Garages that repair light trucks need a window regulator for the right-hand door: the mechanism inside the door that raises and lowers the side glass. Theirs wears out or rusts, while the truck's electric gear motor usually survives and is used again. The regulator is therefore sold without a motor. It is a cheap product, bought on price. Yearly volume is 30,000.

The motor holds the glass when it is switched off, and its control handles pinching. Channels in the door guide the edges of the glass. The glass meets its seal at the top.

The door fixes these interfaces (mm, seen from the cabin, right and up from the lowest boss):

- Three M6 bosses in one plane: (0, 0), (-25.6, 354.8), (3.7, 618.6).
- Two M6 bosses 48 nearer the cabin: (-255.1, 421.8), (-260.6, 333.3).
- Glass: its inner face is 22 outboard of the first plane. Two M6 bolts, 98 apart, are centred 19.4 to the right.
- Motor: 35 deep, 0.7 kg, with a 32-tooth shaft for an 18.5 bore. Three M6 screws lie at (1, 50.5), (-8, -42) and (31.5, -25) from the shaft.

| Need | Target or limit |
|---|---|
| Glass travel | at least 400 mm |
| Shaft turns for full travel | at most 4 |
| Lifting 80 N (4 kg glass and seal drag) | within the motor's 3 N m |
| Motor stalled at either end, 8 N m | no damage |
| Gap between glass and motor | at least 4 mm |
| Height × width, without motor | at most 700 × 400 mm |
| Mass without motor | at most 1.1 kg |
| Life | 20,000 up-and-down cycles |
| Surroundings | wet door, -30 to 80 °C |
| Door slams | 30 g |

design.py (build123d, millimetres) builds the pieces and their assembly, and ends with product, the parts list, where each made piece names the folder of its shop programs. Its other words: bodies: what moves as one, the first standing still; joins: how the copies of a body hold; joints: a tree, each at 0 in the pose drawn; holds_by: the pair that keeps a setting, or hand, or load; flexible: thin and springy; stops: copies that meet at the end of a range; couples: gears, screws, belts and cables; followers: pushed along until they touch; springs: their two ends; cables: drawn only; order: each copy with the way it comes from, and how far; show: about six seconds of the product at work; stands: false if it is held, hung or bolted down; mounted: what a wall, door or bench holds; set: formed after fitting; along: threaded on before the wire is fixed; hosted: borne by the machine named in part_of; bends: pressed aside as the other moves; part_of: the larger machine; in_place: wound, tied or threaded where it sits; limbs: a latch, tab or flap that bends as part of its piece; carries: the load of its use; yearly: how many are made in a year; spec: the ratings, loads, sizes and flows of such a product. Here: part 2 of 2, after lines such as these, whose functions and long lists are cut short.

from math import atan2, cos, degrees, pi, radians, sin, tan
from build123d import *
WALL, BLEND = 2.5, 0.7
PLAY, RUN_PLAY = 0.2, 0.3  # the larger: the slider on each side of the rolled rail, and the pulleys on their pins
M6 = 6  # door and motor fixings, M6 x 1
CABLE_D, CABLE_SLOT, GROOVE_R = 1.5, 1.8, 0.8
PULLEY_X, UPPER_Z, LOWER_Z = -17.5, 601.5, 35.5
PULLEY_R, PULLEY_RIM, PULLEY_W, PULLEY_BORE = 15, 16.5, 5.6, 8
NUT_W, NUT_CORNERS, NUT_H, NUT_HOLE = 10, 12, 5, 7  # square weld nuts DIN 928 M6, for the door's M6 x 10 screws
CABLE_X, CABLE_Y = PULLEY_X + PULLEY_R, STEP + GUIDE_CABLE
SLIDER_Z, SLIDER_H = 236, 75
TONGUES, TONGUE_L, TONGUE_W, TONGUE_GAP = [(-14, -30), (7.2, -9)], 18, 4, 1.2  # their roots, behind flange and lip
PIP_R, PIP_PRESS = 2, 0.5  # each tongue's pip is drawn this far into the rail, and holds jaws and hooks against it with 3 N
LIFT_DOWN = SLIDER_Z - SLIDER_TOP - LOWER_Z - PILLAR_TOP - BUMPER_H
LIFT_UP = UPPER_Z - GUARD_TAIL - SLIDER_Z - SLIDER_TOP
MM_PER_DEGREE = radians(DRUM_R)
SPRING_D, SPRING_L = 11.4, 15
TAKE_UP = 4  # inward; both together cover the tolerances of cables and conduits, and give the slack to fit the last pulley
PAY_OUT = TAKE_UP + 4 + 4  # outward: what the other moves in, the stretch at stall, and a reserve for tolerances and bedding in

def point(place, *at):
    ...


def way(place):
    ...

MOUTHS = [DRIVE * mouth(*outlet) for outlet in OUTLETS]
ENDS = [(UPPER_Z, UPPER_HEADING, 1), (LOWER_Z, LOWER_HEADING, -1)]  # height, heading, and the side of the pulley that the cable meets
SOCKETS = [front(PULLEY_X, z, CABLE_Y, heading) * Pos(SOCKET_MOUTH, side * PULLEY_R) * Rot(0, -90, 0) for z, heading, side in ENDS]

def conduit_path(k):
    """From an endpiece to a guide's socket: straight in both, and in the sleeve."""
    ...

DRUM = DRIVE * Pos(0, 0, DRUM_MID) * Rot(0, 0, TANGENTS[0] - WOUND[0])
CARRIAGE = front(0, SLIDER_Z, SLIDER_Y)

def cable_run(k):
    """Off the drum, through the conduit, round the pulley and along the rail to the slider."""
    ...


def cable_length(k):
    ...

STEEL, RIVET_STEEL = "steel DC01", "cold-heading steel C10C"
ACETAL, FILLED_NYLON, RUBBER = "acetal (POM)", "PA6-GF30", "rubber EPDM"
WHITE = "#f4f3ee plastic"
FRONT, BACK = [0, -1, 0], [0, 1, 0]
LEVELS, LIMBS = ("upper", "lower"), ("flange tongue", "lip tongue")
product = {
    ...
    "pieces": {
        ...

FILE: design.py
        "Upper guide": {"folder": "upper_guide", "material": FILLED_NYLON, "finish": WHITE, "set": True},
        "Lower guide": {"folder": "lower_guide", "material": FILLED_NYLON, "finish": WHITE, "set": True},
        "Drum": {"folder": "drum", "material": ACETAL, "finish": "black plastic"},
        "Housing": {"folder": "housing", "material": FILLED_NYLON, "finish": WHITE, "set": True},
        "Endpiece": {"folder": "endpiece", "material": ACETAL, "finish": WHITE},
        "Conduit cap": {"folder": "conduit_cap", "material": ACETAL, "finish": "black plastic"},
        "Bumper": {"folder": "bumper", "material": RUBBER, "finish": "black rubber"},
        "Sleeve": {"folder": "sleeve", "material": RUBBER, "finish": "black rubber"},
        "Spring": {"folder": "spring", "material": "spring steel", "finish": "zinc steel"},

        "Pulley pin": {"folder": "pulley_pin", "material": RIVET_STEEL, "finish": "zinc steel", "set": True},
        "Door post": {"folder": "door_post", "material": RIVET_STEEL, "finish": "zinc steel", "set": True},
        "Motor bush": {"folder": "motor_bush", "material": RIVET_STEEL, "finish": "zinc steel", "set": True},
        "Weld nut": {"bought": "square weld nut DIN 928 M6, plain steel", "material": "steel", "finish": "zinc steel", "grams": 2.8,  # plated with the rail
                     "threads": [{"male": False, "d": M6, "pitch": 1, "from": [0, 0, 0], "to": [0, 0, NUT_H]}]},
        "Rivet": {"bought": "semi-tubular rivet 6 x 8, oval head, steel, grips 4.4", "material": "zinc steel", "finish": "zinc steel", "grams": 2.1, "set": True},
        "Ferrule": {"bought": "steel stop sleeve for 1.5 mm wire rope, 5.5 x 7 as crimped", "material": "steel", "finish": "zinc steel"},
        **{f"{level.title()} cable": {"bought": f"galvanised steel wire rope 1.5 mm, 1850 N, cut to {cable_length(k):.0f}", "material": "steel", "finish": "zinc steel",
                                      "flexible": True} for k, level in enumerate(LEVELS)},
        **{f"{level.title()} conduit": {"bought": f"lined Bowden cable conduit 5 mm, cut to {conduit_path(k).length:.0f}", "material": "steel", "finish": "black plastic",
                                        "flexible": True, "grams": round(0.06 * conduit_path(k).length)} for k, level in enumerate(LEVELS)},
    },
    "bodies": {
        "frame": ["Rail-1"],
        "drum": ["Drum-1", "Upper cable-1", "Lower cable-1", "Ferrule-1", "Ferrule-2"],  # the turns on it grow and shrink as it winds
        "slider": ["Slider-1", "Glass bar-1", "Rivet-1", "Rivet-2", "Ferrule-3", "Ferrule-4"],
        **{f"{level} pulley": [f"Pulley-{n}"] for n, level in enumerate(LEVELS, 1)},
        **{f"{level} endpiece": [f"Endpiece-{n}"] for n, level in enumerate(LEVELS, 1)},
    },
    "joins": [
        *[[f"{name} bracket-1", "Rail-1", "weld"] for name in ("Upper", "Middle", "Lower")],  # spot welds, along the middle of each lap
        *[[f"Weld nut-{n}", f"{name} bracket-1", "weld"] for n, name in enumerate(("Upper", "Lower", "Middle"), 1)],  # projection welds, centred by the electrode's pin
        ["Bumper-1", "Lower bracket-1", "snap"], ["Endpiece-1", "Housing-1", "snap"], ["Endpiece-2", "Housing-1", "snap"],
        ["Pulley pin-1", "Upper bracket-1", "stake"], ["Pulley pin-2", "Lower bracket-1", "stake"],
        ["Upper guide-1", "Upper bracket-1", "stake"], ["Lower guide-1", "Lower bracket-1", "stake"],
        ["Rivet-1", "Glass bar-1", "stake"], ["Rivet-2", "Glass bar-1", "stake"],
        *[[name, "Drive plate-1", "stake"] for name in ("Door post-1", "Door post-2", "Motor bush-1", "Motor bush-2", "Motor bush-3", "Housing-1")],
        ["Ferrule-1", "Upper cable-1", "crimp"], ["Ferrule-2", "Lower cable-1", "crimp"],  # Ferrule-3 and -4 are crimped on the runs under "cables"
        ["Upper cable-1", "Drum-1", "tie"], ["Lower cable-1", "Drum-1", "tie"],  # wound on, and anchored by the ferrule in its pocket
        ["Sleeve-1", "Upper conduit-1", "press"], ["Sleeve-2", "Lower conduit-1", "press"],  # stretched on; the cables' pull alone seats conduits and caps
    ],
    "joints": [
        {"name": "wind", "type": "hinge", "on": "frame", "moves": "drum", "at": DRUM.position, "axis": BACK, "hosted": True,  # centred by hub and stub; the motor's shaft carries it, and its worm holds it
         "range": [-LIFT_DOWN / MM_PER_DEGREE, LIFT_UP / MM_PER_DEGREE]},
        {"name": "lift", "type": "slide", "on": "frame", "moves": "slider", "at": [CABLE_X, CABLE_Y, SLIDER_Z], "axis": [0, 0, 1], "range": [-LIFT_DOWN, LIFT_UP]},
        *[{"name": f"{level} pulley", "type": "hinge", "on": "frame", "moves": f"{level} pulley", "at": [PULLEY_X, CABLE_Y, z], "axis": FRONT}  # turned by its cable
          for level, (z, _, _) in zip(LEVELS, ENDS)],
        *[{"name": f"{level} tensioner", "type": "slide", "on": "frame", "moves": f"{level} endpiece", "at": place.position, "axis": -way(place),
           "range": [-PAY_OUT, TAKE_UP], "holds_by": "load"}
          for level, place in zip(LEVELS, MOUTHS)],
    ],
    "stops": [
        {"joint": "lift", "at": -LIFT_DOWN, "between": ["Slider-1", "Bumper-1"]},
        {"joint": "lift", "at": LIFT_UP, "between": ["Slider-1", "Upper guide-1"]},
        *[{"joint": f"{level} tensioner", "at": at, "between": [f"Endpiece-{n}", "Housing-1"]} for n, level in enumerate(LEVELS, 1) for at in (-PAY_OUT, TAKE_UP)],
    ],
    "limbs": [{"name": name, "of": "Slider-1", "box": [[x - TONGUE_W / 2 - 0.5, y, -WALL - 0.5], [x + TONGUE_W / 2 + 0.5, y + TONGUE_L + 0.5, 1]],
               "at": point(CARRIAGE, x, y, -WALL / 2), "axis": [-1, 0, 0], "range": [0, degrees((PIP_PRESS + PLAY) / (TONGUE_L - PIP_R))]}
              for name, (x, y) in zip(LIMBS, TONGUES)],
    "followers": [{"joint": name, "between": [name, "Rail-1"], "toward": -1} for name in LIMBS],
    # A conduit's end rides with its endpiece, and its bow takes up the difference
    "bends": [[f"{level.title()} conduit-1", f"Endpiece-{n}"] for n, level in enumerate(LEVELS, 1)],
    "couples": [
        {"follows": "lift", "drive": "wind", "ratio": MM_PER_DEGREE, "cable": True},  # on reversing, the tensioners first change over, by 8 mm
    ],
    "springs": [{"copy": f"Spring-{n}", "from": ["frame", place.position], "to": [f"{level} endpiece", point(place, 0, 0, SPRING_L)]}
                for n, (level, place) in enumerate(zip(LEVELS, MOUTHS), 1)],
    # Each run starts at a point of the drum, and is wound in or paid out there
    "cables": [{"d": CABLE_D, "finish": "zinc steel", "through": cable_run(k)} for k in (0, 1)],

    # Spring, endpiece, conduit, sleeve and cap are threaded on each cable before its second ferrule is crimped, and the cable lies
    # in guide and pulley before these go on the bracket; here each comes to its place alone
    "order": [
        {"put": ["Rail-1"]},
        *[step for n, name in enumerate(("Upper", "Lower", "Middle"), 1) for step in (
            {"group": name.lower(), "steps": [{"put": [f"{name} bracket-1"]}, {"put": [f"Weld nut-{n}"], "from": BACK, "travel": 15}]},
            {"put": [f"@{name.lower()}"], "from": FRONT, "travel": 30})],
        {"put": ["Lower guide-1"], "from": BACK, "travel": 30},
        {"put": ["Bumper-1"], "path": [[0, 0, 60], [0, 0, 600]]},
        {"group": "drive", "steps": [
            {"put": ["Drive plate-1"]},
            {"put": ["Door post-1", "Door post-2", "Motor bush-1", "Motor bush-2", "Motor bush-3"], "from": FRONT, "travel": 20},
            {"group": "wound drum", "steps": [
                {"put": ["Drum-1"]},
                {"put": ["Ferrule-1"], "from": BACK, "travel": 15},
                {"put": ["Ferrule-2"], "from": FRONT, "travel": 15},
                {"put": ["Upper cable-1", "Lower cable-1"], "in_place": "wound"}]},
            {"put": ["@wound drum"], "from": FRONT, "travel": 30},
            {"put": ["Housing-1"], "from": FRONT, "travel": 40},
            *[{"put": [f"{name}-{n}"], "from": way(place), "travel": 50} for n, place in enumerate(MOUTHS, 1) for name in ("Spring", "Endpiece")]]},
        {"put": ["@drive"], "from": FRONT, "travel": 50},
        {"group": "carriage", "steps": [
            {"put": ["Slider-1"]},
            {"put": ["Glass bar-1"], "from": BACK, "travel": 20},
            {"put": ["Rivet-1", "Rivet-2"], "from": FRONT, "travel": 25},
            {"put": ["Ferrule-3", "Ferrule-4"], "from": FRONT, "travel": 20}]},
        {"put": ["@carriage"], "from": [0, 0, 1], "travel": 450},
        {"put": ["Upper guide-1"], "from": BACK, "travel": 30},
        {"put": ["Pulley-1", "Pulley-2"], "from": BACK, "travel": 30},
        {"put": ["Pulley pin-1", "Pulley pin-2"], "from": BACK, "travel": 30},
        *[{"put": [f"Conduit cap-{n}"], "from": way(place), "travel": 20} for n, place in enumerate(SOCKETS, 1)],
        {"put": ["Upper conduit-1", "Lower conduit-1"], "in_place": "threaded"},
        {"put": ["Sleeve-1"], "along": "Upper conduit-1"},
        {"put": ["Sleeve-2"], "along": "Lower conduit-1"},
    ],
    "show": [{"move": {"wind": lift / MM_PER_DEGREE, **{f"{level} pulley": degrees(lift / PULLEY_R) for level in LEVELS}}, "seconds": seconds, "steady": True}
             for lift, seconds in ((LIFT_UP, 2.1), (-LIFT_DOWN, 3), (0, 1))],
    "carries": [{"on": ["Glass bar-1"], "newtons": 80}],
    "spec": {
        "size": [350, None, 635],
        "mates": [[name, "M6"] for name in ("Weld nut-1", "Door post-1", "Motor bush-1")],
        "work": [{"drive": "wind", "by": "motor", "out": "lift", "travel": LIFT_UP + LIFT_DOWN, "newtons": 80, "rated": 3000}],
        "loads": [{"joint": "wind", "newton_metres": 8}, {"on": "Glass bar-1", "newtons": 380}],  # at stall
    },
}
